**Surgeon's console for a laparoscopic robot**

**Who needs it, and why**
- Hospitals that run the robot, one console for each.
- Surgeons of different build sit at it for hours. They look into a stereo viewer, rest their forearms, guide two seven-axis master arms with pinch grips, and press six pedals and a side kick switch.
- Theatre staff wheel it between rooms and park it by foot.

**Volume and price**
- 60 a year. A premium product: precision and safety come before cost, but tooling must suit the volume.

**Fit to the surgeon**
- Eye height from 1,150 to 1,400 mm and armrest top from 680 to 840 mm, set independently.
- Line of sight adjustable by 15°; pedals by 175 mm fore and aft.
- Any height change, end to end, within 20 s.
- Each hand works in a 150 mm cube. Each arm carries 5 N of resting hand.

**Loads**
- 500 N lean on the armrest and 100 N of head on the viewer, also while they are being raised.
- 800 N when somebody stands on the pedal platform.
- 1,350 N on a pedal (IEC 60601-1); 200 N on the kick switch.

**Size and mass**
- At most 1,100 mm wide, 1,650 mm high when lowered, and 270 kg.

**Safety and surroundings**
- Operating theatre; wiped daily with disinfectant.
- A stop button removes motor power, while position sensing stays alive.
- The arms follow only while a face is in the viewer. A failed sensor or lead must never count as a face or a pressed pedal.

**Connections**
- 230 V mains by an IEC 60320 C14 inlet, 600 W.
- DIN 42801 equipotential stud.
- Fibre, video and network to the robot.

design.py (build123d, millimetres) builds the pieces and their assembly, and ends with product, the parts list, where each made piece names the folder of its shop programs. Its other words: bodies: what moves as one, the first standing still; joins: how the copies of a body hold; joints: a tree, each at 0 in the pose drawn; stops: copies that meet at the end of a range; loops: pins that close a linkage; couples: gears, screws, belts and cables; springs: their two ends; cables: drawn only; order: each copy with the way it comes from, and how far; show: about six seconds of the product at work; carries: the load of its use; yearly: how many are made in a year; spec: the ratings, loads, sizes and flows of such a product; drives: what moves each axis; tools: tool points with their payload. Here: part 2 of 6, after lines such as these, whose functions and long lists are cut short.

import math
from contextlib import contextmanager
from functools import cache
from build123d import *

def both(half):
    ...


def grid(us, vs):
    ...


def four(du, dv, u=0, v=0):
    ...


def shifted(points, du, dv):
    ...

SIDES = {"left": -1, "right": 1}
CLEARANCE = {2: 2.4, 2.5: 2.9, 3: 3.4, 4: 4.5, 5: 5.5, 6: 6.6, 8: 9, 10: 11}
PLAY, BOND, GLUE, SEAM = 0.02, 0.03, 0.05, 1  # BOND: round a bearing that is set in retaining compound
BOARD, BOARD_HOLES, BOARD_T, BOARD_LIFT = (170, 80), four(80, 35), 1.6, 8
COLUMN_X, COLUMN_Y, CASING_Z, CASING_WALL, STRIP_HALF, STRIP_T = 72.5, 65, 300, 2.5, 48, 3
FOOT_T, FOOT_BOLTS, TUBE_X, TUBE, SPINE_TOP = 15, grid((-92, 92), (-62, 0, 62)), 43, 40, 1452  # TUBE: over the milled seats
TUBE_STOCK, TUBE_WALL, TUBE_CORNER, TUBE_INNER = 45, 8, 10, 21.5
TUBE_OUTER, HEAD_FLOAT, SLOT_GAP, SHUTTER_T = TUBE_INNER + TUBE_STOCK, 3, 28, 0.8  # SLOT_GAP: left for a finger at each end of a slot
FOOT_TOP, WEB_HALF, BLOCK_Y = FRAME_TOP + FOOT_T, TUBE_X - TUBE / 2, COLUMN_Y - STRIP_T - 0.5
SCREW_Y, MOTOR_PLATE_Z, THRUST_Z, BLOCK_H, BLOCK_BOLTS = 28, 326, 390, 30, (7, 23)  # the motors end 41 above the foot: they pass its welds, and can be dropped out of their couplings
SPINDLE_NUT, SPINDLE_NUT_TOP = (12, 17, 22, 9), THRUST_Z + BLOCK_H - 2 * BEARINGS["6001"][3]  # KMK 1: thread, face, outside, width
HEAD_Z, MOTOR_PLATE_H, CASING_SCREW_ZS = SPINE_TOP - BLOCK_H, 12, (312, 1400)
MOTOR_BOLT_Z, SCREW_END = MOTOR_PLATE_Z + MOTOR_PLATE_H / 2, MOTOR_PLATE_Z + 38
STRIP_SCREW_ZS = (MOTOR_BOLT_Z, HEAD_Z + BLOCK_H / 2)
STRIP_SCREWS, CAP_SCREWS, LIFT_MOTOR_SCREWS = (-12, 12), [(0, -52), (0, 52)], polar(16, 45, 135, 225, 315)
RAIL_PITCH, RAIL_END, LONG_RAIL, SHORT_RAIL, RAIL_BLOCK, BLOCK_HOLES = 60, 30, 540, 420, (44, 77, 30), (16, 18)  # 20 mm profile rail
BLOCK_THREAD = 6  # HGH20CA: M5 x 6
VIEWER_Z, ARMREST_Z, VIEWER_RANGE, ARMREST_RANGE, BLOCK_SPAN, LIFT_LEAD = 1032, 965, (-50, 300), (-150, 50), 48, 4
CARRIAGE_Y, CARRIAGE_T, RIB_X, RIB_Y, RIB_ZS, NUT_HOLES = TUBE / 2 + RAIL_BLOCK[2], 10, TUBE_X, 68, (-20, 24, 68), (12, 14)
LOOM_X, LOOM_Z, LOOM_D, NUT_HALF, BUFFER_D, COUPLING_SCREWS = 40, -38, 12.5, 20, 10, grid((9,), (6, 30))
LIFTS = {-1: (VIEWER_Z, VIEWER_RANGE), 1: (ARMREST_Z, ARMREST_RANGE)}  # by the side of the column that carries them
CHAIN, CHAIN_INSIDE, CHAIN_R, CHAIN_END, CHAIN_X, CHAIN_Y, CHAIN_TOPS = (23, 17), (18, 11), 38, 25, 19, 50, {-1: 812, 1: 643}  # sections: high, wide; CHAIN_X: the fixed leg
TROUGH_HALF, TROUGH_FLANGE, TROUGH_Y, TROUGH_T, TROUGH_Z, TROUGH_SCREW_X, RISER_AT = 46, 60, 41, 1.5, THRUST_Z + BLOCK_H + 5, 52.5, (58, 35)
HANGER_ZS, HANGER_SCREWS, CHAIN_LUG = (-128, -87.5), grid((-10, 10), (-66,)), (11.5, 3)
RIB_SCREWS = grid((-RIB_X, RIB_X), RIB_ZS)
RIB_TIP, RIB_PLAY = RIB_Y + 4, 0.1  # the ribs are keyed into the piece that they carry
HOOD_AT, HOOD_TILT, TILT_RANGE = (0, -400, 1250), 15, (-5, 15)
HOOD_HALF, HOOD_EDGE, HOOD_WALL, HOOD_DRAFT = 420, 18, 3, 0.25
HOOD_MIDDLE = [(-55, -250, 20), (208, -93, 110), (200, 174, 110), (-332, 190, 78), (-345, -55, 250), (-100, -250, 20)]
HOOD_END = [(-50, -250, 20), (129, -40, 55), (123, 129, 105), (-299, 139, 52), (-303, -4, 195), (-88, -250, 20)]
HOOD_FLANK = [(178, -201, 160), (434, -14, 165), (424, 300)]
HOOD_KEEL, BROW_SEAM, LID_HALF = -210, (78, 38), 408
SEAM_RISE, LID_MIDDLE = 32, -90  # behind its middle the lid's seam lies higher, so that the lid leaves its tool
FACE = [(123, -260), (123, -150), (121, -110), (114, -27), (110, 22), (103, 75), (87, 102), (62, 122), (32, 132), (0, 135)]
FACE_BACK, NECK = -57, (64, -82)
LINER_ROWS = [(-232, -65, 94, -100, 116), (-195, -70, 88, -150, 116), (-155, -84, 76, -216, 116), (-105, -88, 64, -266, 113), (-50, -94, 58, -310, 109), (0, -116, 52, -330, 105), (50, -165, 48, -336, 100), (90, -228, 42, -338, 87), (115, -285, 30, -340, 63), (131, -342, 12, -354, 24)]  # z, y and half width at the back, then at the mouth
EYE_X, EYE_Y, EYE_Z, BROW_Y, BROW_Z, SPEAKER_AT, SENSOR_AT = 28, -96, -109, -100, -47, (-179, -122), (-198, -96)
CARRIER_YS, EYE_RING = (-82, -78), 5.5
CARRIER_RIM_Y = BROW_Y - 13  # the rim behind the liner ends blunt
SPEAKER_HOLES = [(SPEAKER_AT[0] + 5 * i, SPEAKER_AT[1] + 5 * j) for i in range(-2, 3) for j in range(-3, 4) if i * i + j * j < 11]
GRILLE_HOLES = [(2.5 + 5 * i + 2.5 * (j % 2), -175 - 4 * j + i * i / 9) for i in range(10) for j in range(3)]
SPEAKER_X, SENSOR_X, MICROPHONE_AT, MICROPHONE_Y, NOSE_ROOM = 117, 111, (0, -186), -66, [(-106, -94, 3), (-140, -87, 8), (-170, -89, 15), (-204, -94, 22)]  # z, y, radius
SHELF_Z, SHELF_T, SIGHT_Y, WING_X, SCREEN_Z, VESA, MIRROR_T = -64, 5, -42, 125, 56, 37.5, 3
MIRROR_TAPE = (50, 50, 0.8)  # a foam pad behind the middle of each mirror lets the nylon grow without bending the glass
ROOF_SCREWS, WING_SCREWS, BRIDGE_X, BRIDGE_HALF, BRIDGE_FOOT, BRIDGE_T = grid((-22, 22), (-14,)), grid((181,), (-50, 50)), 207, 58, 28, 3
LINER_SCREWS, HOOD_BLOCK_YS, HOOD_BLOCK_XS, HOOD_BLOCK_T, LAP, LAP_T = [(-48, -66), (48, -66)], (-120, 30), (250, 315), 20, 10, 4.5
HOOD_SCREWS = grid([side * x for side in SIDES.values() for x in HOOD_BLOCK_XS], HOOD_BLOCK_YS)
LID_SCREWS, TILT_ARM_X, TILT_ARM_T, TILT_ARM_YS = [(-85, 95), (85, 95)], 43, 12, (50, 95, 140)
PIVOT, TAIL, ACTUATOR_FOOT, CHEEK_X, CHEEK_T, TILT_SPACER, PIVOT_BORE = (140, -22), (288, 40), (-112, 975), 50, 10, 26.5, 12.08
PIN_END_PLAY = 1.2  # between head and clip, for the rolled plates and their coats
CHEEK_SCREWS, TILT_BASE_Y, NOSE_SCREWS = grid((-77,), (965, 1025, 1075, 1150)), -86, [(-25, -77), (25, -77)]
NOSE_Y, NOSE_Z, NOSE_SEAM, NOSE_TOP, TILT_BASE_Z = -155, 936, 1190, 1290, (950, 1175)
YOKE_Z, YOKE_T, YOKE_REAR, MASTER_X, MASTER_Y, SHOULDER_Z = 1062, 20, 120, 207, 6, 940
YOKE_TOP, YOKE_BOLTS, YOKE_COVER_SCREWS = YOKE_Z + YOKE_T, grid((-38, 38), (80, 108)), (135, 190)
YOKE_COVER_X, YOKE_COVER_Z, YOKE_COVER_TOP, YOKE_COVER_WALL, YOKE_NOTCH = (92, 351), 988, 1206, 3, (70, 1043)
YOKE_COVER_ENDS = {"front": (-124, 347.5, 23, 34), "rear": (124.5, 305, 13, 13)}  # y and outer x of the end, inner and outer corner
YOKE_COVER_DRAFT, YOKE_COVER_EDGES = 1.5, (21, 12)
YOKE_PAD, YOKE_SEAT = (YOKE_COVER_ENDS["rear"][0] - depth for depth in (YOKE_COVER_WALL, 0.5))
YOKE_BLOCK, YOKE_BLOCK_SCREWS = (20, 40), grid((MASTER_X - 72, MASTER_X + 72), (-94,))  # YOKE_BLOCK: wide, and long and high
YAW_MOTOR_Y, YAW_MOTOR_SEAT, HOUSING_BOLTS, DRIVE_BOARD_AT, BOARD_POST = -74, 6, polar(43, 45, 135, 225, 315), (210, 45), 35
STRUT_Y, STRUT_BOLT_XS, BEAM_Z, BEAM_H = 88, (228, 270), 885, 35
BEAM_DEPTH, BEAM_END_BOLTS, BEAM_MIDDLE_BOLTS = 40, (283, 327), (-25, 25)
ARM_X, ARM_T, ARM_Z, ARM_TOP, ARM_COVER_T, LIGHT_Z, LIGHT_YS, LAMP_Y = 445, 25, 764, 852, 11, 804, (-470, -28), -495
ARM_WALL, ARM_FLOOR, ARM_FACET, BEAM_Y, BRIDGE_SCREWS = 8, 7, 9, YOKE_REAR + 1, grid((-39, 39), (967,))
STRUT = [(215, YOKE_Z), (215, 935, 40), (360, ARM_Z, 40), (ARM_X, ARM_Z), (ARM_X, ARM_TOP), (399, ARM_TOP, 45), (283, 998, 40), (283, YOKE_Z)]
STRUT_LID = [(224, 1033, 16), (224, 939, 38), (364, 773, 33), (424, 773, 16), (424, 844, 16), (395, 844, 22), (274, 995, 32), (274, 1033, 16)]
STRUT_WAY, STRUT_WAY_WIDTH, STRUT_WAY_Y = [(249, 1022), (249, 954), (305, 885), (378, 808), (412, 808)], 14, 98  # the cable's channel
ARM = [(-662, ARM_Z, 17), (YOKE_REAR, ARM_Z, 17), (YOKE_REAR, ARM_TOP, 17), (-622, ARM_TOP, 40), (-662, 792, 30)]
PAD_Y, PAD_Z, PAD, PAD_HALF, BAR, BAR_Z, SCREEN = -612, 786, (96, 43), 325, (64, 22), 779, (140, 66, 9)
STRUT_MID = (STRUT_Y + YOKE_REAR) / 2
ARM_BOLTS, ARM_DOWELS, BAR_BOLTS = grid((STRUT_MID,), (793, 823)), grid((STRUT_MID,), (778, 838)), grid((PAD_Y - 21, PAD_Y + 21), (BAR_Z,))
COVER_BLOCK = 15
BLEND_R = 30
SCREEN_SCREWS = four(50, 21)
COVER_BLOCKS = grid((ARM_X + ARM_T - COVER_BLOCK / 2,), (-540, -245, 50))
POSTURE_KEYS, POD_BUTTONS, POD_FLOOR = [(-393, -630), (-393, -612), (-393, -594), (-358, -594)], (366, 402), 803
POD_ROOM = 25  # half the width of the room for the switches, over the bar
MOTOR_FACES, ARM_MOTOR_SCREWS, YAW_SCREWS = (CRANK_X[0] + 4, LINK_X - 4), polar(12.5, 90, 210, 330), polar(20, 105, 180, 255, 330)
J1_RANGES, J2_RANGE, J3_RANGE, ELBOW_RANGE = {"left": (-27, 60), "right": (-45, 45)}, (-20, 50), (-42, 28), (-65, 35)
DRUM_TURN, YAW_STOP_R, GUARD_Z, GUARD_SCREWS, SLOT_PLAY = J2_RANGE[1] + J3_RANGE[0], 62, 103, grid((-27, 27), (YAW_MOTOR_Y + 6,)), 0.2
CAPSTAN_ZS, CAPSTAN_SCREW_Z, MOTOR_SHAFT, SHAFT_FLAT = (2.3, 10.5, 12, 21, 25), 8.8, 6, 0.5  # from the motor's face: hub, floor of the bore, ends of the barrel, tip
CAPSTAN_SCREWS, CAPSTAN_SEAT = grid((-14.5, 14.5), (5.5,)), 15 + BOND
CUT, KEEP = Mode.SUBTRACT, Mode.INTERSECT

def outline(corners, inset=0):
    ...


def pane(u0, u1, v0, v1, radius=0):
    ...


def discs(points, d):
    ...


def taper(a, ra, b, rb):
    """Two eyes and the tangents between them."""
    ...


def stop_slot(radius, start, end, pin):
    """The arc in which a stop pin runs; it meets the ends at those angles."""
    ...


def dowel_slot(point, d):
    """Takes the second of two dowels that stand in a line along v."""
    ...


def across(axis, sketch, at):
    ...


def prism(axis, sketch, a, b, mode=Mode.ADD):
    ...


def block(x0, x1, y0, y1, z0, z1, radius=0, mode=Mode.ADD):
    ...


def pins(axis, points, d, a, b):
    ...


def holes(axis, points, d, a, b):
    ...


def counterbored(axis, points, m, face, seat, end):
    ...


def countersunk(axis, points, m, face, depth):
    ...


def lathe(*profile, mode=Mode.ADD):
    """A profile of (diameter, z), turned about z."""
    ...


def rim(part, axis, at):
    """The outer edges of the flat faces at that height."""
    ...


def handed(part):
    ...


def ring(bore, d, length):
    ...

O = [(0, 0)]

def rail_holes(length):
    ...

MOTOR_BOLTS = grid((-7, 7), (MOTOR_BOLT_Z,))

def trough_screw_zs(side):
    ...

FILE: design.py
def make_motor_plate():
    with BuildPart() as p:
        block(-WEB_HALF, WEB_HALF, -BLOCK_Y, BLOCK_Y, 0, MOTOR_PLATE_H)
        for y in (-SCREW_Y, SCREW_Y):
            holes("z", [(0, y)], 22, 0, MOTOR_PLATE_H)
            counterbored("z", [(u, v + y) for u, v in LIFT_MOTOR_SCREWS], 4, MOTOR_PLATE_H, 7, 0)
        for side in SIDES.values():
            holes("x", shifted(MOTOR_BOLTS, 0, -MOTOR_PLATE_Z), 5, side * (WEB_HALF - 16), side * WEB_HALF)
            holes("y", grid(STRIP_SCREWS, (MOTOR_PLATE_H / 2,)), 3, side * (BLOCK_Y - 11), side * BLOCK_Y)
    return p.part


def make_bearing_block():
    """Carries both lift screws: at the foot on two bearings each, at the head, upside down, in a bush each, in which they are free to grow."""
    with BuildPart() as p:
        block(-WEB_HALF, WEB_HALF, -BLOCK_Y, BLOCK_Y, 0, BLOCK_H)
        holes("z", grid((0,), (-SCREW_Y, SCREW_Y)), 28 + BOND, BLOCK_H - 16, BLOCK_H)
        holes("z", grid((0,), (-SCREW_Y, SCREW_Y)), 24, 0, BLOCK_H)
        for side in SIDES.values():
            holes("x", grid((0,), BLOCK_BOLTS), 5, side * (WEB_HALF - 16), side * WEB_HALF)
            holes("y", grid(STRIP_SCREWS, (BLOCK_H / 2,)), 3, side * (BLOCK_Y - 11), side * BLOCK_Y)
        holes("z", CAP_SCREWS, 4, 0, 12)
    return p.part


def make_lift_screw():
    """Tr20x4, with its ends turned for bearings and coupling, and threaded M12x1 under the bearings."""
    low, high, journal = THRUST_Z + BLOCK_H, HEAD_Z - HEAD_FLOAT, 12 - 2 * PLAY
    with BuildPart() as p:
        lathe((0, SCREW_END), (10, SCREW_END), (10, SCREW_END + 18), (12, SCREW_END + 18), (12, low), (16, low), (16, low + 3), (20, low + 5), (20, high - 2), (16, high), (journal, high), (journal, HEAD_Z + 19), (journal - 2, HEAD_Z + 20), (0, HEAD_Z + 20))
    return p.part


def make_spindle_nut():
    """Clamps the inner rings against the lift screw's shoulder, and holds it down when a carriage is driven onto something"""
    thread, face, d, width = SPINDLE_NUT
    with BuildPart() as p:
        lathe((thread, 0), (face, 0), (d, -1.5), (d, -width), (thread, -width))
    return p.part


def make_head_bush():
    return ring(12, 28, 16)


def make_lift_nut():
    with BuildPart() as p:
        block(-18, 18, -20, CARRIAGE_Y - SCREW_Y, -NUT_HALF, NUT_HALF)
        holes("z", O, 20.2, -NUT_HALF, NUT_HALF)
        holes("y", four(*NUT_HOLES), 5, CARRIAGE_Y - SCREW_Y - 11, CARRIAGE_Y - SCREW_Y)
    return p.part


def make_coupling():
    with BuildPart() as p:
        add(ring(10, 28, 36))
        block(0, 14, -0.6, 0.6, 0, 36, mode=CUT)
        counterbored("y", COUPLING_SCREWS, 3, 14, 4, 0)
        holes("y", COUPLING_SCREWS, 3, -14, 0)
    return p.part


def make_buffer():
    with BuildPart() as p:
        lathe((0, -5), (5, -5), (5, 0), (BUFFER_D, 0), (BUFFER_D, 14), (0, 14))
    return p.part


def make_motor(d, length, pilot, shaft, screws, m):
    """A motor's case: its face on z = 0, its shaft along +z."""
    with BuildPart() as p:
        lathe((0, -length), (d - 2, -length), (d - 2, 18 - length), (d, 18 - length), (d, 0), (pilot, 0), (pilot, 2), (shaft + 0.05, 2), (shaft + 0.05, -12), (0, -12))
        holes("z", screws, m, -8, 0)
    return p.part


def make_pin(d, a, b):
    with BuildPart() as p:
        pins("z", O, d, a, b)
        chamfer(p.edges().filter_by(GeomType.CIRCLE), min(d / 10, 0.5))
    return p.part


def make_motor_shaft(d, a, b, flat):
    """flat: where its flat begins and ends."""
    with BuildPart() as p:
        add(make_pin(d, a, b))
        block(d / 2 - SHAFT_FLAT, d, -d, d, *flat, mode=CUT)
    return p.part


def make_rail(length):
    with BuildPart() as p:
        prism("x", outline(both([(10, 0), (10, 6), (7.5, 9), (7.5, 11), (10, 13), (10, 17.5)])), 0, length)
        counterbored("z", [(x, 0) for x in rail_holes(length)], 5, 17.5, 9, 0)
    return p.part


def make_rail_block():
    wide, long, high = RAIL_BLOCK
    with BuildPart() as p:
        block(-long / 2, long / 2, -wide / 2, wide / 2, 4.6, high)
        prism("x", outline(both([(10.05, 0), (10.05, 6), (7.55, 9), (7.55, 11), (10.05, 13), (10.05, 17.55)])), -long, long, CUT)
        holes("z", four(*BLOCK_HOLES[::-1]), 5, high - BLOCK_THREAD, high)
    return p.part


CARRIAGE_SCREWS = [p for x, z in four(TUBE_X, BLOCK_SPAN) for p in four(*BLOCK_HOLES, x, z)]


def carriage_ribs(z=0, play=0):
    return [pane(x - 5 - play, x + 5 + play, z + RIB_ZS[0] - 10 - play, z + RIB_ZS[-1] + 10 + play, 4.5) for x in (-RIB_X, RIB_X)]


def make_carriage():
    with BuildPart() as p:
        prism("y", pane(-66, 66, -76, 80, 4), CARRIAGE_Y, CARRIAGE_Y + CARRIAGE_T)
        for rib in carriage_ribs():
            prism("y", rib, CARRIAGE_Y + CARRIAGE_T, RIB_TIP)
        counterbored("y", CARRIAGE_SCREWS + four(*NUT_HOLES) + HANGER_SCREWS, 5, CARRIAGE_Y + CARRIAGE_T, CARRIAGE_Y + 4.5, CARRIAGE_Y)
        holes("y", RIB_SCREWS, 6, CARRIAGE_Y, RIB_TIP)
        for x in (-RIB_X, RIB_X):
            prism("y", taper((x, -90), 4.5, (x, LOOM_Z + 2), 4.5), CARRIAGE_Y, RIB_Y, CUT)
    return p.part


MOVING_X, CHAIN_FACES = CHAIN_X - 2 * CHAIN_R, (CHAIN_Y - CHAIN[1] / 2, CHAIN_Y + CHAIN[1] / 2)


def chain_screws(x, top):
    """In the lug beside an end link."""
    return grid((x + CHAIN[0] / 2 + 5,), (top - 6, top + 6 - CHAIN_END))


def chain_lug(x, top):
    return pane(x + CHAIN[0] / 2, x + CHAIN[0] / 2 + CHAIN_LUG[0], top - CHAIN_END, top)


def chain_run(side):
    """The height of the bend's centre, and that of the moving end link's foot."""
    z, (_, high) = LIFTS[side]
    return CHAIN_TOPS[side] - CHAIN_END - 10 - high / 2, z + HANGER_ZS[0] - CHAIN_END


def chain_length(side):
    bend, foot = chain_run(side)
    return round(CHAIN_TOPS[side] - CHAIN_END + foot - 2 * bend + math.pi * CHAIN_R, -1)


def make_chain(side):
    """Fixed end, bend and what the carriage never reaches of the moving leg; the links are drawn as one"""
    (bend, foot), top, x = chain_run(side), CHAIN_TOPS[side], CHAIN_X - CHAIN_R
    band = lambda high: taper((x, bend), CHAIN_R + high / 2, (x, SPINE_TOP), CHAIN_R + high / 2) - taper((x, bend), CHAIN_R - high / 2, (x, SPINE_TOP), CHAIN_R - high / 2)
    with BuildPart() as p:
        for (high, wide), mode in ((CHAIN, Mode.ADD), (CHAIN_INSIDE, CUT)):
            prism("y", band(high), CHAIN_Y - wide / 2, CHAIN_Y + wide / 2, mode)
        lowest = foot + LIFTS[side][1][0] - 3
        prism("y", outline([(-COLUMN_X, 0), (COLUMN_X, 0), (COLUMN_X, top), (x, top), (x, lowest), (-COLUMN_X, lowest)]), 0, COLUMN_Y, KEEP)
        prism("y", chain_lug(CHAIN_X, top), TROUGH_Y, TROUGH_Y + CHAIN_LUG[1])
        holes("y", chain_screws(CHAIN_X, top), CLEARANCE[4], TROUGH_Y, CHAIN_Y)
    return p.part


def make_chain_end():
    top = HANGER_ZS[0]
    with BuildPart() as p:
        for (high, wide), mode in ((CHAIN, Mode.ADD), (CHAIN_INSIDE, CUT)):
            block(MOVING_X - high / 2, MOVING_X + high / 2, CHAIN_Y - wide / 2, CHAIN_Y + wide / 2, top - CHAIN_END, top, mode=mode)
        prism("y", chain_lug(MOVING_X, top), CHAIN_Y + 2, CHAIN_Y + 2 + CHAIN_LUG[1])
        holes("y", chain_screws(MOVING_X, top), CLEARANCE[4], CHAIN_Y, CHAIN_FACES[1])
    return p.part


def make_chain_hanger():
    """Carries the chain's moving end, and leads its cables to the carriage's two slots, with a wall between them and the screw"""
    (low, high), (back, front), left = HANGER_ZS, CHAIN_FACES, MOVING_X - CHAIN[0] / 2
    middle, half = (low + high) / 2, CHAIN_INSIDE[0] / 2
    with BuildPart() as p:
        prism("y", outline([(left, low), (RIB_X - 8, low, 12), (RIB_X + 9, middle, 12), (RIB_X + 9, high), (left, high)]), back, front)
        block(-19, 19, back, CARRIAGE_Y, high, HANGER_SCREWS[0][1] + 8)
        prism("y", Pos(0.3, 0) * chain_lug(MOVING_X, low), back, CHAIN_Y + 2)
        way = [(MOVING_X - half, low - 1), (MOVING_X + half, low - 1), (MOVING_X + half, middle - 7, 9), (RIB_X + 6, middle - 7, 24), (RIB_X + 6, high + 1), (RIB_X - 6, high + 1), (RIB_X - 6, middle + 6, 12), (6 - RIB_X, middle + 6, 3), (6 - RIB_X, high + 1), (-RIB_X - 8, high + 1), (MOVING_X - half, middle - 4, 20)]
        prism("y", outline(way), CHAIN_Y - CHAIN_INSIDE[1] / 2, front, CUT)
        holes("y", grid((-22, 22), (middle - 11, middle + 10)), 4, back, front)  # for cable ties
        holes("y", HANGER_SCREWS + chain_screws(MOVING_X, low), 3.3, back, front)
    return p.part


def make_trough(side):
    """Covers a lift screw where chain and cables hang, and carries the chain's fixed end"""
    t, seat, top = TROUGH_T, TUBE_STOCK / 2, CHAIN_TOPS[side]
    half = [(TROUGH_HALF - t, TROUGH_Y - t, t), (TROUGH_HALF - t, seat, 2 * t), (TROUGH_FLANGE, seat), (TROUGH_FLANGE, seat + t), (TROUGH_HALF, seat + t, t), (TROUGH_HALF, TROUGH_Y, 2 * t)]
    with BuildPart() as p:
        prism("z", outline(both(half)), TROUGH_Z, top + 5)
        holes("y", grid((-TROUGH_SCREW_X, TROUGH_SCREW_X), trough_screw_zs(side)), CLEARANCE[4], seat, seat + t)
        holes("y", chain_screws(CHAIN_X, top), 5.4, TROUGH_Y - t, TROUGH_Y)
    return p.part


def make_cable_tie():
    """Its eye lies under a screw of the trough, and its loop holds the rising cables."""
    x, y = RISER_AT[0] - TROUGH_SCREW_X, RISER_AT[1] - TUBE_STOCK / 2 - TROUGH_T
    with BuildPart() as p:
        prism("y", pane(-4.5, 4.5, -4.5, 14, 2), 0, 1)
        block(-4, 4, 0, y - 5, 9, 14)
        block(x - 10.5, x + 10.5, y - 7, y + 6.5, 9, 14, 4)
        block(x - 9.5, x + 9.5, y - 6, y + 5.5, 9, 14, 3, CUT)
        holes("y", O, CLEARANCE[4], 0, 1)
    return p.part


def casing_section():
    with BuildSketch() as s:
        add(pane(-COLUMN_X, COLUMN_X, -COLUMN_Y, COLUMN_Y, 8))
        add(pane(CASING_WALL - COLUMN_X, COLUMN_X - CASING_WALL, CASING_WALL - COLUMN_Y, COLUMN_Y - CASING_WALL, 5.5), mode=CUT)
        add(pane(-100, STRIP_HALF + 0.7, -100, 100), mode=CUT)
        add(pane(TUBE_OUTER, COLUMN_X - 1, -6, 6))
    return s.sketch


def make_casing():
    with BuildPart() as p:
        prism("z", casing_section(), CASING_Z, SPINE_TOP)
        countersunk("+x", grid((0,), CASING_SCREW_ZS), 4, COLUMN_X, 12)
    return p.part


def slot_ends(z, span):
    return z + span[0] + RIB_ZS[0] - 10 - SLOT_GAP, z + span[1] + RIB_ZS[-1] + 10 + SLOT_GAP


def make_shutter(z, span):
    """Rides on the carriage and shuts a slot from inside; the front one ends under the head block"""
    low, high = slot_ends(z, span)
    with BuildPart() as p:
        prism("y", pane(-10, 10, low - 5 - span[1], min(high + 5 - span[0], HEAD_Z - 2 - span[1]), 3), 0, SHUTTER_T)
        prism("y", pane(-5.2, 5.2, z + LOOM_Z - 16, z + RIB_ZS[-1] + 10.2, 4), 0, SHUTTER_T, CUT)
    return p.part


def make_strip(z, span):
    """Closes the column; the carriage's ribs pass beside its narrow part, in slots that are too narrow for a finger."""
    (low, high), narrow = slot_ends(z, span), RIB_X - 5.7
    with BuildPart() as p:
        prism("y", outline(both([(STRIP_HALF, CASING_Z), (STRIP_HALF, low), (narrow, low), (narrow, high), (STRIP_HALF, high), (STRIP_HALF, SPINE_TOP)])), BLOCK_Y, BLOCK_Y + STRIP_T)
        countersunk("+y", grid(STRIP_SCREWS, STRIP_SCREW_ZS), 3, BLOCK_Y + STRIP_T, STRIP_T)
    return p.part


def make_front_strip():
    return make_strip(VIEWER_Z, VIEWER_RANGE)


def make_rear_strip():
    return make_strip(ARMREST_Z, ARMREST_RANGE)


def make_collar():
    """One half of the rubber trim round the column's foot."""
    ring_at = lambda w, z: across("z", pane(-COLUMN_X - w, COLUMN_X + w, -COLUMN_Y - w, COLUMN_Y + w, 8 + w), z)
    with BuildPart() as p:
        loft([ring_at(w, z) for w, z in ((8, 0), (7.9, 1.5), (4, 5), (3, 11))], ruled=True)
        loft([ring_at(w, z) for w, z in ((0.15, 0), (0.35, 11))], mode=CUT)
        prism("x", outline(both([(0.1, 0), (0.3, 11)])), -100, 100, CUT)
        split(bisect_by=Plane.XZ)
    return p.part


def make_column_cap():
    with BuildPart() as p:
        block(-COLUMN_X - 2.5, COLUMN_X + 2.5, -COLUMN_Y - 2.5, COLUMN_Y + 2.5, -6, 6, 10.5)
        fillet(rim(p, Axis.Z, 6), 4)
        block(-COLUMN_X - 0.3, COLUMN_X + 0.3, -COLUMN_Y - 0.3, COLUMN_Y + 0.3, -6, 0, 8.3, CUT)
        counterbored("z", CAP_SCREWS, 4, 6, 2, 0)
    return p.part


# Viewer
HOOD_PLACE = Pos(HOOD_AT) * Rot(-HOOD_TILT, 0, 0)
PIVOT_AT, TAIL_AT = (tuple((HOOD_PLACE * Pos(0, *p)).position)[1:] for p in (PIVOT, TAIL))
SHELF_TOP = SHELF_Z + SHELF_T


def sweep_points(corners, inset):
    """Points along a profile with round corners, from the middle of its closing edge."""
    arcs = []
    for k, (u, v, radius) in enumerate(corners):
        corner = Vector(u, v)
        a, b = ((Vector(*corners[j % len(corners)][:2]) - corner).normalized() for j in (k - 1, k + 1))
        half, way = a.get_angle(b) / 2, (a + b).normalized()
        centre = corner + way * (radius / math.sin(math.radians(half)))
        arcs.append([centre - way.rotate(Axis.Z, (90 - half) * t) * (radius - inset) for t in (-1, -0.5, 0, 0.5, 1)])
    return [p for a, b in zip(arcs[-1:] + arcs, arcs) for p in ((a[-1] + b[0]) / 2, *b)]


def flank(wall):
    keel = HOOD_KEEL - 200 * (HOOD_FLANK[0][1] - HOOD_KEEL) / HOOD_FLANK[0][0]
    return outline([(-200, keel), *HOOD_FLANK, (-200, 300)], wall)


@cache
def hood_half(wall):
    """The hood's right half as a solid, less a wall; it runs on past x = 0."""
    middle, end = sweep_points(HOOD_MIDDLE, wall), sweep_points(HOOD_END, 1.04 * wall)
    mean = [(a + b) / 2 for a, b in zip(middle, end)]
    steps = [(b - a).length for a, b in zip(mean, mean[1:] + mean[:1])]
    run = [sum(steps[:k]) for k in range(len(steps) + 1)]
    sections = []
    for x in (-30, 210, 450):
        share = HOOD_DRAFT * x / HOOD_HALF + (1 - HOOD_DRAFT) * (x / HOOD_HALF) ** 2
        points = [(x, *tuple(a + (b - a) * share)[:2]) for a, b in zip(middle, end)]
        sections.append(Face(Wire([Edge.make_spline(points, periodic=True, parameters=run)])))
    with BuildPart() as p:
        loft(sections)
        prism("y", flank(wall), -500, 500, KEEP)
        skin = p.faces().sort_by(SortBy.AREA)[-1]
        fillet([e for e in skin.edges() if e.bounding_box().max.X > -28], HOOD_EDGE - wall)
        split(bisect_by=Plane.YZ.offset(-12 - wall))
    return p.part


@cache
def hood_skin():
    with BuildPart() as p:
        add(hood_half(0))
        add(hood_half(HOOD_WALL), mode=CUT)
    return p.part


def face_line(grow=0):
    points = [(x + grow, z + grow * (z > 80)) if x else (0, z + grow) for x, z in FACE]
    with BuildLine() as line:
        Line(*points[:2])
        Spline(*points[1:], tangents=[(0, 1), (-1, 0)])
    return line.line


def face_section(grow):
    with BuildSketch() as s:
        with BuildLine():
            add(face_line(grow))
            Polyline((0, FACE[-1][1] + grow), (-20, FACE[-1][1] + grow), (-20, FACE[0][1]), (FACE[0][0] + grow, FACE[0][1]))
        make_face()
    return s.sketch


def face_plan(grow):
    return pane(-20, FACE[0][0] + grow, -500, FACE_BACK + grow, 10 + grow)


def neck_section():
    return pane(-40, NECK[0], NECK[1], BROW_SEAM[0], 10)


def face_opening(grow=0):
    with BuildPart() as p:
        prism("y", face_section(grow), -400, FACE_BACK + grow)
        prism("z", face_plan(grow), -300, 200, KEEP)
    return p.part


def seam_arc(shift):
    high, low = BROW_SEAM
    return Edge.make_three_point_arc((-LID_HALF, low + shift), (0, high + shift), (LID_HALF, low + shift))


def lid_region(shift, half):
    arc = seam_arc(shift)
    with BuildSketch() as s:
        with BuildLine():
            add(arc)
            Polyline(arc @ 1, (LID_HALF, 300), (-LID_HALF, 300), arc @ 0)
        make_face()
        add(pane(-40, half, -100, 300), mode=KEEP)
        fillet(s.vertices().sort_by_distance((half, BROW_SEAM[1] + shift, 0))[0], 4 + half - LID_HALF + SEAM)
    return s.sketch


def lid_prism(shift, half):
    with BuildPart() as p:
        prism("y", lid_region(shift, half), -400, LID_MIDDLE)
        prism("y", lid_region(shift + SEAM_RISE, half), LID_MIDDLE, 300)
    return p.part


LID_ACCESS = [p for p in LID_SCREWS if p[0] > 0]


@cache
def make_right_hood_shell():
    with BuildPart() as p:
        add(hood_skin())
        block(SEAM / 2, 500, -400, 300, -300, 300, mode=KEEP)
        add(lid_prism(-SEAM / 2, LID_HALF), mode=CUT)
        add(face_opening(SEAM / 2), mode=CUT)
        prism("y", neck_section(), 100, 300, CUT)
        holes("z", LID_ACCESS, 14, -250, -100)
    return p.part


def make_left_hood_shell():
    return handed(make_right_hood_shell())


def make_hood_lid():
    with BuildPart() as p:
        add(hood_skin())
        add(lid_prism(SEAM / 2, LID_HALF - SEAM), mode=KEEP)
        add(face_opening(SEAM / 2), mode=CUT)
        split(bisect_by=Plane.YZ)
        mirror(about=Plane.YZ)
    return p.part


@cache
def recess(wall=0):
    """The face recess, lofted through level sections that open to the front; with a wall, as its back lies."""
    rows = []
    for z, back, narrow, mouth, wide in LINER_ROWS:
        half = [(wide + 3, mouth - min(70, 2 * (back - mouth))), (wide, mouth), ((wide + narrow) / 2 + 6, (mouth + back) / 2), (narrow, back - (back - mouth) * 0.07), (0, back)]
        rows.append([(x, y, z) for x, y in both(half)])
    if wall:
        skin = recess().faces().sort_by(SortBy.AREA)[-1]
        rows = [[tuple(skin.position_at(u / 24, v / 20) + skin.normal_at(u / 24, v / 20) * wall) for u in range(25)] for v in range(21)]
        for k in (0, -1):
            rows[k] = [(x, y, rows[k][12][2]) for x, y, _ in rows[k]]
    return Solid.make_loft([Wire([Edge.make_spline(row, parameters=list(range(len(row)))), Edge.make_line(row[-1], row[0])]) for row in rows])

def eye(x, grow=0):
    return taper((x, EYE_Z - 5), 17 + grow, (x, EYE_Z + 4), 19 + grow)


def brow(grow=0):
    return outline(both([(64 + grow, BROW_Z - 30 - grow, 24 + grow), (60 + grow, BROW_Z + 32 + grow, 36 + grow)]))


def nose_room(grow):
    return Solid.make_loft([across("z", discs([(0, y)], 2 * (radius + grow)), z + grow * ((k == 0) - (k == 3))).wire() for k, (z, y, radius) in enumerate(NOSE_ROOM)])


def make_face_liner():
    with BuildPart() as p:
        add(hood_skin())
        add(face_opening(), mode=KEEP)
        add(recess(HOOD_WALL) & hood_half(HOOD_WALL / 2))
        add(nose_room(HOOD_WALL))
        add(recess(), mode=CUT)
        add(nose_room(0), mode=CUT)
        prism("y", brow(1), BROW_Y - 70, 0, CUT)
        prism("y", eye(EYE_X, EYE_RING + 0.2), EYE_Y - 20, 0, CUT)
        holes("x", [SENSOR_AT], 8.2, 60, SENSOR_X)
        holes("x", SPEAKER_HOLES, 2.4, 60, SPEAKER_X)
        holes("y", GRILLE_HOLES, 2.2, -120, -50)
        split(bisect_by=Plane.YZ)
        mirror(about=Plane.YZ)
    return p.part


def make_eyepiece_carrier():
    """Bonded behind the liner; holds lenses, brow pad and microphone to the shelf."""
    front, back = CARRIER_YS
    x, y = LINER_SCREWS[1]
    with BuildPart() as p:
        prism("y", brow(6), CARRIER_RIM_Y, back)
        prism("y", pane(-58, 58, EYE_Z - 32, BROW_Z, 24), front - 8, back)
        prism("x", outline([(front - 8, EYE_Z), (back, EYE_Z), (MICROPHONE_Y + 5, -170), (MICROPHONE_Y + 5, -195), (front, -195)]), -8, 8)
        add(recess(HOOD_WALL + 0.2), mode=CUT)
        add(nose_room(HOOD_WALL + 1.5), mode=CUT)
        prism("y", brow(0.8), BROW_Y, back)
        prism("y", brow(0.7), CARRIER_RIM_Y, BROW_Y, CUT)
        prism("y", brow(-3), BROW_Y + 3, front, CUT)
        prism("y", brow(-20), front, back, CUT)
        block(x - 9, x + 9, front, y + 9, SHELF_TOP, SHELF_TOP + 12)
        holes("z", [(x, y)], 3.3, SHELF_TOP, SHELF_TOP + 12)
        prism("y", eye(EYE_X, EYE_RING), EYE_Y, back)
        prism("y", eye(EYE_X), EYE_Y, EYE_Y + 4, CUT)
        prism("y", eye(EYE_X, 2), EYE_Y + 4, 0, CUT)
        holes("y", [MICROPHONE_AT], 9.8, MICROPHONE_Y, 0)
        holes("y", [MICROPHONE_AT], 7, front, 0)
        split(bisect_by=Plane.YZ)
        mirror(about=Plane.YZ)
    return p.part


def make_right_speaker_mount():
    with BuildPart() as p:
        prism("x", taper(SPEAKER_AT, 22, SENSOR_AT, 8), 85, SENSOR_X)
        add(recess(HOOD_WALL + 0.15), mode=CUT)
        pins("x", [SPEAKER_AT], 42, SENSOR_X, SPEAKER_X)
        holes("x", [SENSOR_AT], 8, 80, SENSOR_X)
        holes("x", [SPEAKER_AT], 36, SPEAKER_X - 5, SPEAKER_X)
        holes("x", [SPEAKER_AT], 33, 80, SPEAKER_X)
    return p.part


def make_left_speaker_mount():
    return handed(make_right_speaker_mount())


def make_brow_pad():
    """Moulded integral-skin polyurethane, coloured through; its closed skin bears wiping with disinfectant."""
    with BuildPart() as p:
        prism("y", brow(), BROW_Y - 18, BROW_Y)
        fillet(rim(p, Axis.Y, BROW_Y - 18), 16)
    return p.part


def make_eyepiece():
    with BuildPart() as p:
        prism("y", eye(0, 1.8), EYE_Y + 4, EYE_Y + 12)
    return p.part


SHELF_PLAN = both([(WING_X - 45, -76, 6), (WING_X - 45, SIGHT_Y + 74, 6), (WING_X + 45, SIGHT_Y + 74, 6), (WING_X + 45, -190, 10), (330, -190, 10), (330, 80, 10), (120, 152, 10)])
MIRROR_SEAT = MIRROR_T + MIRROR_TAPE[2]
MIRROR_SCREWS = ROOF_SCREWS + [(side * x, SIGHT_Y + y) for side in SIDES.values() for x, y in WING_SCREWS]
BRIDGE_FEET, BRIDGE_Z = four(BRIDGE_X + BRIDGE_FOOT - 8, BRIDGE_HALF - 15, 0, SIGHT_Y), SCREEN_Z + 19
DISPLAY_SCREWS = [p for side in SIDES.values() for p in four(VESA, VESA, side * WING_X, SIGHT_Y)]  # VESA 75
SHELF_HOLES = {4: BRIDGE_FEET, 4.5: MIRROR_SCREWS + LINER_SCREWS + HOOD_SCREWS + LID_SCREWS, 5.5: grid((-TILT_ARM_X, TILT_ARM_X), TILT_ARM_YS)}


def make_optics_shelf():
    with BuildPart() as p:
        prism("z", outline(SHELF_PLAN), SHELF_Z, SHELF_TOP)
        for d, points in SHELF_HOLES.items():
            holes("z", points, d, SHELF_Z, SHELF_TOP)
    return p.part


def make_display_bridge():
    """Both displays hang from it, face down."""
    t, foot = BRIDGE_T, BRIDGE_X + BRIDGE_FOOT
    half = [(BRIDGE_X, BRIDGE_Z, t), (BRIDGE_X, SHELF_TOP, 2 * t), (foot, SHELF_TOP), (foot, SHELF_TOP + t), (BRIDGE_X + t, SHELF_TOP + t, t), (BRIDGE_X + t, BRIDGE_Z + t, 2 * t)]
    with BuildPart() as p:
        prism("y", outline(both(half)), SIGHT_Y - BRIDGE_HALF, SIGHT_Y + BRIDGE_HALF)
        holes("z", DISPLAY_SCREWS + BRIDGE_FEET, CLEARANCE[4], SHELF_TOP, BRIDGE_Z + t)
    return p.part


def make_display():
    with BuildPart() as p:
        block(-122, 122, -76, 76, 0, 20, 4)
        block(-112, 112, -66, 66, 19, 20, mode=CUT)
        holes("z", four(VESA, VESA), 4, 0, 9)
    return p.part


def make_roof_mirror_mount():
    apex, half = SIGHT_Y - EYE_X + MIRROR_SEAT * math.sqrt(2), 64
    plan = [(0, apex), (half, apex + half), (half, apex + half + 5), (-half, apex + half + 5), (-half, apex + half)]
    with BuildPart() as p:
        prism("z", outline(plan), EYE_Z - 34, SHELF_Z)
        prism("z", outline([(0, apex + 6), (half - 8, apex + half - 2), (8 - half, apex + half - 2)]), EYE_Z - 34, SHELF_Z - 16, CUT)
        holes("z", ROOF_SCREWS, 3.3, SHELF_Z - 14, SHELF_Z)
    return p.part


def make_wing_mirror_mount():
    back = lambda x: EYE_Z + x - WING_X - MIRROR_SEAT * math.sqrt(2)
    foot, head, edge = WING_X - 27, WING_X + 47, WING_SCREWS[0][0] + 9
    with BuildPart() as p:
        prism("y", outline([(foot, back(foot)), (head, back(head)), (head, SHELF_Z), (edge, SHELF_Z), (edge, SHELF_Z - 16), (head - 7, SHELF_Z - 16), (foot + 7, back(foot))]), -66, 66)
        holes("z", WING_SCREWS, 3.3, SHELF_Z - 14, SHELF_Z)
    return p.part


def make_slab(x, y, z, radius=0):
    with BuildPart() as p:
        block(-x / 2, x / 2, -y / 2, y / 2, 0, z, radius)
    return p.part


def make_hood_block():
    """A rib that is bonded along the hood's flank and end wall, and screwed under the shelf."""
    (inner, outer), half = HOOD_BLOCK_XS, HOOD_BLOCK_T / 2
    with BuildPart() as p:
        prism("y", outline([(inner - 14, -200), (440, -200), (440, 20), (404, 20), (outer + 22, SHELF_Z, 4), (inner - 14, SHELF_Z)]), -half, half)
        prism("y", flank(HOOD_WALL + GLUE), -half, half, KEEP)
        holes("z", grid(HOOD_BLOCK_XS, (0,)), 3.3, SHELF_Z - 16, SHELF_Z)
    return p.part


@cache
def hood_lining():
    with BuildPart() as p:
        add(hood_half(HOOD_WALL + 2 * GLUE))
        add(hood_half(HOOD_WALL + LAP_T), mode=CUT)
    return p.part


@cache
def make_lap(end, side):
    """Bonded behind a shell's upper edge: the lid lies on it, and it shuts the seam against light and fluid"""
    rise, inner, ys = (0, FACE[0][0], (-400, LID_MIDDLE + LAP)) if end == "front" else (SEAM_RISE, NECK[0] + 20, (LID_MIDDLE + LAP + 0.5, 300))
    with BuildPart() as p:
        add(hood_lining())
        prism("y", Pos(LAP, 0) * lid_region(rise - LAP - 2, LID_HALF), *ys, KEEP)
        prism("y", Pos(-LAP, 0) * lid_region(rise + LAP, LID_HALF), *ys, CUT)
        split(bisect_by=Plane.YZ.offset(inner))
    return p.part if side > 0 else handed(p.part)


def make_keel_lap():
    """Shuts the seam between the two shells."""
    with BuildPart() as p:
        add(hood_lining())
        block(0, LAP + 2, FACE_BACK + 18, 300, -300, NECK[1] - 3, mode=KEEP)
        mirror(about=Plane.YZ)
    return p.part


def make_lid_bracket():
    x, y = LID_SCREWS[1]
    with BuildPart() as p:
        prism("y", outline([(-10, 200), (x + 45, 200), (x + 45, 150), (x + 8, 110), (x + 8, SHELF_TOP), (x - 8, SHELF_TOP), (x - 8, 125, 20), (-10, 125)]), y - 10, y + 10)
        add(hood_half(HOOD_WALL + 0.15), mode=KEEP)
        holes("z", [(x, y)], 3.3, SHELF_TOP, SHELF_TOP + 16)
        split(bisect_by=Plane.YZ)
        mirror(about=Plane.YZ)
    return p.part


def make_tilt_arm():
    with BuildPart() as p:
        half = TILT_ARM_T / 2
        prism("x", outline([(38, SHELF_TOP), (160, SHELF_TOP), (TAIL[0] + 22, TAIL[1] - 6, 10), (TAIL[0] + 8, TAIL[1] + 20, 10), (PIVOT[0] - 15, PIVOT[1] + 30, 30), (38, SHELF_TOP + 22)]), -half, half)
        holes("x", [PIVOT], 16, -half, half)
        holes("x", [TAIL], 12, -half, half)
        holes("z", grid((0,), TILT_ARM_YS), 5, SHELF_TOP, SHELF_TOP + 16)
    return p.part


def make_pivot_bush():
    """Pressed in, its bore closes by 0.05, which leaves the pin 0.05 of play."""
    with BuildPart() as p:
        lathe((PIVOT_BORE, 0), (15.4, 0), (16.06, 0.3), (16.06, TILT_ARM_T), (22, TILT_ARM_T), (22, TILT_ARM_T + 0.9), (PIVOT_BORE, TILT_ARM_T + 0.9))
    return p.part


def make_tilt_cheek():
    (y, z), foot_y = PIVOT_AT, ACTUATOR_FOOT[0]
    with BuildPart() as p:
        prism("z", outline([(-RIB_Y - 0.5, TILT_BASE_Z[0]), (-RIB_Y - 0.5, TILT_BASE_Z[1]), (-150, TILT_BASE_Z[1], 20), (round(y) - 20, round(z) + 27, 18), (round(y) - 20, round(z) - 22, 18), (-145, 1120, 20), (foot_y - 22, TILT_BASE_Z[0], 12)]), 0, CHEEK_T)
        holes("z", [PIVOT_AT, ACTUATOR_FOOT], 12, 0, CHEEK_T)
        holes("z", CHEEK_SCREWS, CLEARANCE[6], 0, CHEEK_T)
    return p.part


def make_tilt_base():
    with BuildPart() as p:
        block(-CHEEK_X, CHEEK_X, TILT_BASE_Y, -RIB_Y, *TILT_BASE_Z)
        counterbored("y", [(x, VIEWER_Z + z) for x, z in RIB_SCREWS], 6, TILT_BASE_Y, TILT_BASE_Y + 7, -RIB_Y)
        for rib in carriage_ribs(VIEWER_Z, RIB_PLAY):
            prism("y", rib, -RIB_TIP, -RIB_Y, CUT)
        holes("y", grid((-LOOM_X, LOOM_X), (VIEWER_Z + LOOM_Z,)), LOOM_D, TILT_BASE_Y, -RIB_Y)
        for side in SIDES.values():
            holes("x", CHEEK_SCREWS, 6, side * (CHEEK_X - 18), side * CHEEK_X)
        holes("z", NOSE_SCREWS, 4, TILT_BASE_Z[0], TILT_BASE_Z[0] + 14)
        holes("z", NOSE_SCREWS, 4, TILT_BASE_Z[1] - 14, TILT_BASE_Z[1])
    return p.part


def make_clevis_pin(grip):
    """Headed pin with a groove for a DIN 6799 clip."""
    with BuildPart() as p:
        d, end = 12 - PLAY, -grip - PIN_END_PLAY
        lathe((0, 3), (16, 3), (17, 2.5), (17, 0), (d, 0), (d, end), (9, end), (9, end - 1.2), (d, end - 1.2), (d, end - 3.2), (d - 1, end - 3.7), (0, end - 3.7))
    return p.part


def make_tilt_pin():
    return make_clevis_pin(2 * (CHEEK_X + CHEEK_T))


def make_tail_pin():
    return make_clevis_pin(2 * TILT_ARM_X + TILT_ARM_T)


def make_tilt_spacer():
    return ring(12.5, 16, TILT_SPACER)


def make_actuator():
    with BuildPart() as p:
        pins("x", O, 26, -23, 23)
        lathe((0, 0), (22, 0), (22, 16), (40, 18), (40, 150), (30, 154), (30, 190), (16.1, 190), (16.1, 85), (0, 85))
        holes("x", O, 12.03, -23, 23)
    return p.part


def make_actuator_rod():
    with BuildPart() as p:
        pins("x", O, 24, -10, 10)
        pins("z", O, 16, -115, 0)
        holes("x", O, 12.03, -10, 10)
    return p.part


def nose():
    half = 71
    with BuildPart() as p:
        for wall, mode in ((0, Mode.ADD), (2.5, CUT)):
            rows = ((NOSE_Z + wall, 7, 12), (NOSE_Z + 4 + wall, 3, 8), (NOSE_Z + 16, 1, 5), (1040, 0, 0), (NOSE_TOP - 25, 0, 0), (NOSE_TOP - wall, 2, 25))
            loft([across("z", outline(both([(half - dx - wall, NOSE_Y + dy + wall, 10 - wall), (half - dx - wall, -COLUMN_Y - 3.2 + wall)])), z) for z, dx, dy in rows], ruled=True, mode=mode)
        block(-NECK[0] + 2, NECK[0] - 2, NOSE_Y - 5, NOSE_Y + 20, 1108, 1268, mode=CUT)
    return p.part


def make_nose_cover():
    with BuildPart() as p:
        add(nose())
        split(bisect_by=Plane.XY.offset(NOSE_SEAM - 0.2), keep=Keep.BOTTOM)
        pins("z", NOSE_SCREWS, 14, NOSE_Z + 2, TILT_BASE_Z[0])
        counterbored("z", NOSE_SCREWS, 4, NOSE_Z, TILT_BASE_Z[0] - 4, TILT_BASE_Z[0])
    return p.part


def make_nose_cap():
    with BuildPart() as p:
        add(nose())
        split(bisect_by=Plane.XY.offset(NOSE_SEAM + 0.2))
        pins("z", NOSE_SCREWS, 13, TILT_BASE_Z[1], NOSE_TOP - 2)
        counterbored("z", NOSE_SCREWS, 4, NOSE_TOP, TILT_BASE_Z[1] + 4, TILT_BASE_Z[1])
    return p.part


# Yoke and armrest
def make_yoke_back():
    with BuildPart() as p:
        block(-50, 50, RIB_Y, YOKE_REAR, BEAM_Z - 17, YOKE_Z)
        block(-50, 50, YOKE_REAR, BEAM_Y, BEAM_Z - 17, BEAM_Z + 17)
        holes("y", BRIDGE_SCREWS, 4, YOKE_REAR - 14, YOKE_REAR)
        prism("y", pane(-28, 28, BEAM_Z + 25, YOKE_Z - 12, 10), RIB_Y + 10, YOKE_REAR, CUT)
        counterbored("y", [(x, ARMREST_Z + z) for x, z in RIB_SCREWS], 6, YOKE_REAR, RIB_Y + 25, RIB_Y)
        for rib in carriage_ribs(ARMREST_Z, RIB_PLAY):
            prism("y", rib, RIB_Y, RIB_TIP, CUT)
        prism("y", pane(-47, 47, ARMREST_Z + LOOM_Z - 11, ARMREST_Z + LOOM_Z + 9, 8.5), RIB_Y + 10, YOKE_REAR, CUT)
        holes("y", grid((-LOOM_X, LOOM_X), (ARMREST_Z + LOOM_Z,)), LOOM_D, RIB_Y, YOKE_REAR)
        holes("y", grid(BEAM_MIDDLE_BOLTS, (BEAM_Z,)), 8, YOKE_REAR - 22, BEAM_Y)
        holes("z", YOKE_BOLTS, 8, YOKE_Z - 19, YOKE_Z)
        holes("z", [(0, STRUT_MID - 6)], 20, YOKE_Z - 13, YOKE_Z)
    return p.part


def about_master(points, side):
    return [(side * MASTER_X + x, MASTER_Y + y) for x, y in points]


def board_posts(side):
    return shifted(BOARD_HOLES, side * DRIVE_BOARD_AT[0], DRIVE_BOARD_AT[1])


def yoke_block_screws(side):
    return [(side * x, y) for x, y in YOKE_BLOCK_SCREWS]


def yaw_slot(name):
    return Pos(SIDES[name] * MASTER_X, MASTER_Y) * stop_slot(YAW_STOP_R, *(180 + end for end in J1_RANGES[name]), 10)


def make_yoke_plate():
    with BuildPart() as p:
        prism("z", outline(both([(110, YOKE_REAR), (112, YOKE_PAD), (212, YOKE_PAD), (214, YOKE_REAR), (294, YOKE_REAR, 6), (324, 42, 10), (324, -104, 20), (102, -104, 28), (102, RIB_Y, 12)])), YOKE_Z, YOKE_TOP)
        holes("z", YOKE_BOLTS, CLEARANCE[8], YOKE_Z, YOKE_TOP)
        holes("z", [(0, STRUT_MID - 6)], 20, YOKE_Z, YOKE_TOP)
        for side in SIDES.values():
            motor = about_master([(0, YAW_MOTOR_Y)], side)
            holes("z", about_master(O, side), 72.2, YOKE_Z, YOKE_TOP)
            holes("z", about_master(HOUSING_BOLTS, side), 6, YOKE_Z, YOKE_TOP)
            holes("z", motor, 42, YOKE_Z + YAW_MOTOR_SEAT, YOKE_TOP)
            holes("z", motor, CAPSTAN_SEAT, YOKE_Z, YOKE_TOP)
            countersunk("-z", about_master([(x, YAW_MOTOR_Y - y) for x, y in ARM_MOTOR_SCREWS], side), 3, YOKE_Z, YAW_MOTOR_SEAT)
            holes("z", about_master([(x, YAW_MOTOR_Y - y) for x, y in CAPSTAN_SCREWS], side), 3, YOKE_Z, YOKE_Z + YAW_MOTOR_SEAT)
            holes("z", [(side * x, STRUT_MID) for x in STRUT_BOLT_XS], CLEARANCE[8], YOKE_Z, YOKE_TOP)
            holes("z", [(side * sum(STRUT_BOLT_XS) / 2, STRUT_MID + 4)], 10.5, YOKE_Z, YOKE_TOP)
            holes("z", board_posts(side), 3, YOKE_TOP - 11, YOKE_TOP)
            holes("z", about_master(GUARD_SCREWS, side), 3, YOKE_Z, YOKE_Z + 9)
            holes("z", yoke_block_screws(side), CLEARANCE[5], YOKE_Z, YOKE_TOP)
            holes("y", [(side * x, YOKE_Z + YOKE_T / 2) for x in YOKE_COVER_SCREWS], 4, YOKE_PAD - 14, YOKE_PAD)
        for name in SIDES:
            prism("z", yaw_slot(name), YOKE_Z, YOKE_TOP, CUT)
    return p.part


def yoke_body(end, wall):
    """The front or rear half of the right cover as a solid, less a wall; it runs on past the seam at y = 0 and below the rim."""
    (inner, outer), (y, x, *corners), (foot, edge) = YOKE_COVER_X, YOKE_COVER_ENDS[end], YOKE_COVER_EDGES
    draft, past = abs(y) * math.tan(math.radians(YOKE_COVER_DRAFT)), -0.3
    low, high = YOKE_COVER_Z - 8 + wall, YOKE_COVER_TOP - wall
    ends = [(inner + draft, y), (x, y)]
    rounded = end == "front"
    with BuildPart() as p:
        plan = [(inner + past * draft, past * y), *[(*c, r) if rounded else c for c, r in zip(ends, corners)], (outer + past * (x - outer), past * y)]
        prism("z", outline(plan, wall), 900, 1300)
        prism("x", outline([(k * y, z + way * k * draft) for z, way, ks in ((low, 1, (-1, 2)), (high, -1, (2, -1))) for k in ks]), 0, 400, KEEP)
        border = lambda k: [e for e in p.faces().sort_by(Axis.Z)[k].edges() if e.center().Y / y > 0]
        fillet([e for e in border(0) if rounded or e.bounding_box().size.Y > 1], foot - wall)
        if not rounded:
            fillet([e for e in p.faces().sort_by(Axis.Y)[-1].edges() if e.bounding_box().size.Z > 1], corners[0] - wall)
        fillet(border(-1), edge - wall)
    return p.part


def yoke_windows(end):
    """What is cut from a cover's half, as (axis, outline, from, to) on the right."""
    half, top = YOKE_NOTCH
    relief = ("z", pane(75, 125, -92, 145, 8), YOKE_COVER_Z, top)  # room for the shoulder's ends
    if end == "rear":
        strut = ("z", pane(100, 335, 84, 145, 8), YOKE_COVER_Z, YOKE_COVER_Z + 9)
        return [relief, strut, ("y", pane(75, 106, top - 15, YOKE_TOP + 24, 9), YOKE_PAD + YOKE_COVER_WALL, RIB_Y - 14)]  # ways for strut and yoke plate
    notch = [(half + 22, YOKE_COVER_Z - 16), (half + 22, YOKE_COVER_Z - 1), (half + 2, YOKE_COVER_Z + 12, 8), (half, top, 14)]
    return [relief, ("y", Pos(MASTER_X, 0) * outline(both(notch)), YOKE_COVER_ENDS[end][0], -90)]


def make_yoke_cover(end, side):
    y = YOKE_COVER_ENDS[end][0]
    with BuildPart() as p:
        add(yoke_body(end, 0))
        add(yoke_body(end, YOKE_COVER_WALL), mode=CUT)
        block(0, 400, *sorted((math.copysign(1.5 * GLUE, y), 2 * y)), YOKE_COVER_Z, 1300, mode=KEEP)
        for axis, sketch, a, b in yoke_windows(end):
            prism(axis, sketch, a + math.copysign(5, a - b), b, CUT)
        if end == "rear":
            screws = grid(YOKE_COVER_SCREWS, (YOKE_Z + YOKE_T / 2,))
            holes("y", screws, CLEARANCE[4], YOKE_REAR, y)
            holes("y", screws, 9, YOKE_SEAT, y)
    return p.part if side > 0 else handed(p.part)


def make_yoke_cover_block():
    """Bonded inside a cover's front wall; it stands on the yoke plate, and is screwed to it from below."""
    (wide, size), wall = YOKE_BLOCK, YOKE_COVER_ENDS["front"][0] + YOKE_COVER_WALL + GLUE - YOKE_BLOCK_SCREWS[0][1]
    with BuildPart() as p:
        block(-wide / 2, wide / 2, wall, wall + size, 0, size)
        holes("z", O, 3.3, 0, 22)
    return p.part


def make_bridge_cover():
    """Covers bolts and cables behind the column."""
    with BuildPart() as p:
        block(-91, 91, RIB_Y - 1, YOKE_REAR + 4, YOKE_TOP, YOKE_TOP + 26)
        block(-52, 52, YOKE_REAR, YOKE_REAR + 4, BEAM_Z + 19, YOKE_TOP)
        block(-92, 92, RIB_Y + 2, YOKE_REAR + 1, YOKE_TOP, YOKE_TOP + 23, mode=CUT)
        holes("y", BRIDGE_SCREWS, CLEARANCE[4], YOKE_REAR, YOKE_REAR + 4)
    return p.part


def make_right_strut():
    with BuildPart() as p:
        prism("y", outline(STRUT), STRUT_Y, YOKE_REAR)
        fillet([e for e in rim(p, Axis.Y, STRUT_Y) if e.center().Z < YOKE_Z - 1 and e.center().X < ARM_X - 1], 5)
        for a, b in zip(STRUT_WAY, STRUT_WAY[1:]):
            prism("y", taper(a, STRUT_WAY_WIDTH / 2, b, STRUT_WAY_WIDTH / 2), STRUT_WAY_Y, YOKE_REAR, CUT)
        holes("y", grid(BEAM_END_BOLTS, (BEAM_Z,)), 8, YOKE_REAR - 22, YOKE_REAR)
        holes("z", grid(STRUT_BOLT_XS, (STRUT_MID,)), 8, YOKE_Z - 24, YOKE_Z)
        holes("z", [(sum(STRUT_BOLT_XS) / 2, STRUT_MID + 4)], 10.5, YOKE_Z - 40, YOKE_Z)
        holes("x", ARM_BOLTS, 8, ARM_X - 24, ARM_X)
        holes("x", ARM_DOWELS, 10, ARM_X - 16, ARM_X)
        holes("x", [(STRUT_MID, (ARM_Z + ARM_TOP) / 2)], 10.5, ARM_X - 35, ARM_X)
    return p.part


def make_left_strut():
    return handed(make_right_strut())


def make_strut_lid():
    with BuildPart() as p:
        prism("z", outline(STRUT_LID), -0.5, 0.5)
        holes("z", grid(BEAM_END_BOLTS, (BEAM_Z,)), CLEARANCE[8], -1, 1)
    return p.part


BEAM_BOLTS = grid((*BEAM_MIDDLE_BOLTS, *[side * x for side in SIDES.values() for x in BEAM_END_BOLTS]), (BEAM_Z,))


def make_cross_beam():
    """Torsion bar that leads the lean on the armrest from the struts straight to the carriage."""
    half = BEAM_END_BOLTS[1] + 14
    with BuildPart() as p:
        prism("x", pane(0, BEAM_DEPTH, BEAM_Z - BEAM_H / 2, BEAM_Z + BEAM_H / 2), -half, half)
        countersunk("+y", BEAM_BOLTS, 8, BEAM_DEPTH, BEAM_DEPTH)
    return p.part


def make_right_side_arm():
    with BuildPart() as p:
        prism("x", outline(ARM), ARM_X, ARM_X + ARM_T)
        fillet(rim(p, Axis.X, ARM_X), 5)
        prism("x", outline(ARM, ARM_WALL), ARM_X + ARM_FLOOR, ARM_X + ARM_T, CUT)
        holes("x", ARM_BOLTS + BAR_BOLTS, CLEARANCE[8], ARM_X, ARM_X + ARM_FLOOR)
        holes("x", ARM_DOWELS[:1], 10 + PLAY, ARM_X, ARM_X + ARM_FLOOR)
        prism("x", dowel_slot(ARM_DOWELS[1], 10), ARM_X, ARM_X + ARM_FLOOR, CUT)
        countersunk("-z", COVER_BLOCKS, 4, ARM_Z, ARM_WALL)
        holes("x", [(STRUT_MID, (ARM_Z + ARM_TOP) / 2), (PAD_Y, BAR_Z + 4)], 10.5, ARM_X, ARM_X + ARM_FLOOR)
    return p.part


def make_corner_blend():
    """Rounds the inside corner between side arm and strut; a piece of its own"""
    tip = BLEND_R - 9
    with BuildPart() as p:
        block(GLUE, tip, GLUE, tip, ARM_Z + 5, ARM_TOP - 5)
        holes("z", [(BLEND_R, BLEND_R)], 2 * BLEND_R, ARM_Z, ARM_TOP)
    return p.part


def make_left_side_arm():
    return handed(make_right_side_arm())


def make_right_arm_cover():
    inner, outer = ARM_X + ARM_T, ARM_X + ARM_T + ARM_COVER_T
    with BuildPart() as p:
        prism("x", outline(ARM), inner, outer)
        chamfer(rim(p, Axis.X, outer), ARM_FACET * math.sqrt(3), ARM_FACET, reference=p.faces().sort_by(Axis.X)[-1])
        prism("x", pane(*LIGHT_YS, LIGHT_Z - 3.6, LIGHT_Z + 3.6, 2.1), outer - 4, outer, CUT)
        prism("x", pane(LAMP_Y - 5, LAMP_Y + 5, LIGHT_Z - 3.6, LIGHT_Z + 3.6, 2.1), outer - 4, outer, CUT)
        holes("x", [(LIGHT_YS[0] + 6, LIGHT_Z), (LAMP_Y, LIGHT_Z)], 3.5, inner, outer)
    return p.part


def make_left_arm_cover():
    return handed(make_right_arm_cover())


def make_cover_block():
    """Bonded to an arm cover, and screwed to the side arm from below."""
    with BuildPart() as p:
        block(-COVER_BLOCK / 2, COVER_BLOCK / 2, -COVER_BLOCK, COVER_BLOCK, 0, COVER_BLOCK)
        holes("z", O, 4, 0, COVER_BLOCK)
    return p.part


def bar_section():
    with BuildSketch() as s:
        add(pane(-BAR[0] / 2, BAR[0] / 2, -BAR[1] / 2, BAR[1] / 2, 2))
        add(pane(-11, 11, -5, 20, 3), mode=CUT)
    return s.sketch


def make_armrest_bar():
    with BuildPart() as p:
        prism("x", bar_section(), -ARM_X, ARM_X)
        for side in SIDES.values():
            holes("x", [(y - PAD_Y, 0) for y, _ in BAR_BOLTS], 8, side * (ARM_X - 26), side * ARM_X)
        holes("z", SCREEN_SCREWS, 4, BAR[1] / 2 - 12, BAR[1] / 2)
    return p.part


def pad_section(tunnel_top):
    """A pod lies on the bar by a ledge at each side of the room for its switches."""
    with BuildSketch() as s:
        add(pane(-PAD[0] / 2, PAD[0] / 2, -PAD[1] / 2, PAD[1] / 2, 17))
        add(pane(-BAR[0] / 2 - 0.2, BAR[0] / 2 + 0.2, BAR_Z - BAR[1] / 2 - PAD_Z - 0.2, BAR_TOP - PAD_Z + 0.2, 2), mode=CUT)
        add(pane(-POD_ROOM, POD_ROOM, BAR_Z - PAD_Z, tunnel_top - PAD_Z, 2), mode=CUT)
    return s.sketch


PAD_TOP, BAR_TOP = PAD_Z + PAD[1] / 2, BAR_Z + BAR[1] / 2


def make_armrest_pad():
    """Moulded integral-skin polyurethane, coloured through; open underneath, it is bonded over the bar."""
    with BuildPart() as p:
        prism("x", pane(-PAD[0] / 2, PAD[0] / 2, -PAD[1] / 2, PAD[1] / 2, 17), -PAD_HALF, PAD_HALF)
        prism("x", pane(-BAR[0] / 2 - GLUE, BAR[0] / 2 + GLUE, -PAD[1], BAR_TOP - PAD_Z), -PAD_HALF, PAD_HALF, CUT)
        block(-SCREEN[0] / 2 - 0.3, SCREEN[0] / 2 + 0.3, -SCREEN[1] / 2 - 0.3, SCREEN[1] / 2 + 0.3, BAR_TOP - PAD_Z, 30, 5.3, CUT)
    return p.part


SCREEN_SEAT_T = PAD_TOP - SCREEN[2] - BAR_TOP


def make_screen_seat():
    """Carries the touchscreen on the bar."""
    with BuildPart() as p:
        block(-SCREEN[0] / 2, SCREEN[0] / 2, -SCREEN[1] / 2, SCREEN[1] / 2, 0, SCREEN_SEAT_T, 5)
        holes("z", O, 12.5, 0, SCREEN_SEAT_T)
        countersunk("+z", SCREEN_SCREWS, 4, SCREEN_SEAT_T, SCREEN_SEAT_T)
    return p.part


def pod(side):
    x0, x1 = sorted((side * PAD_HALF, side * (ARM_X - 0.2)))
    with BuildPart() as p:
        prism("x", pad_section(POD_FLOOR - 3), x0, x1)
        end = side * (ARM_X - 0.2)
        prism("y", outline([(end - side * x, PAD[1] / 2 + z, *r) for x, z, *r in ((0, 10), (0, -5), (11, -5), (11, 0), (1, 0, 9), (1, 10))]), -28, 31)
        loft([across("z", pane(x0 + i, x1 - i, i - 44, 44 - i, 8), z - PAD_Z) for i, z in ((18, POD_FLOOR), (13, PAD_TOP + 0.5))], mode=CUT)
    return p.part
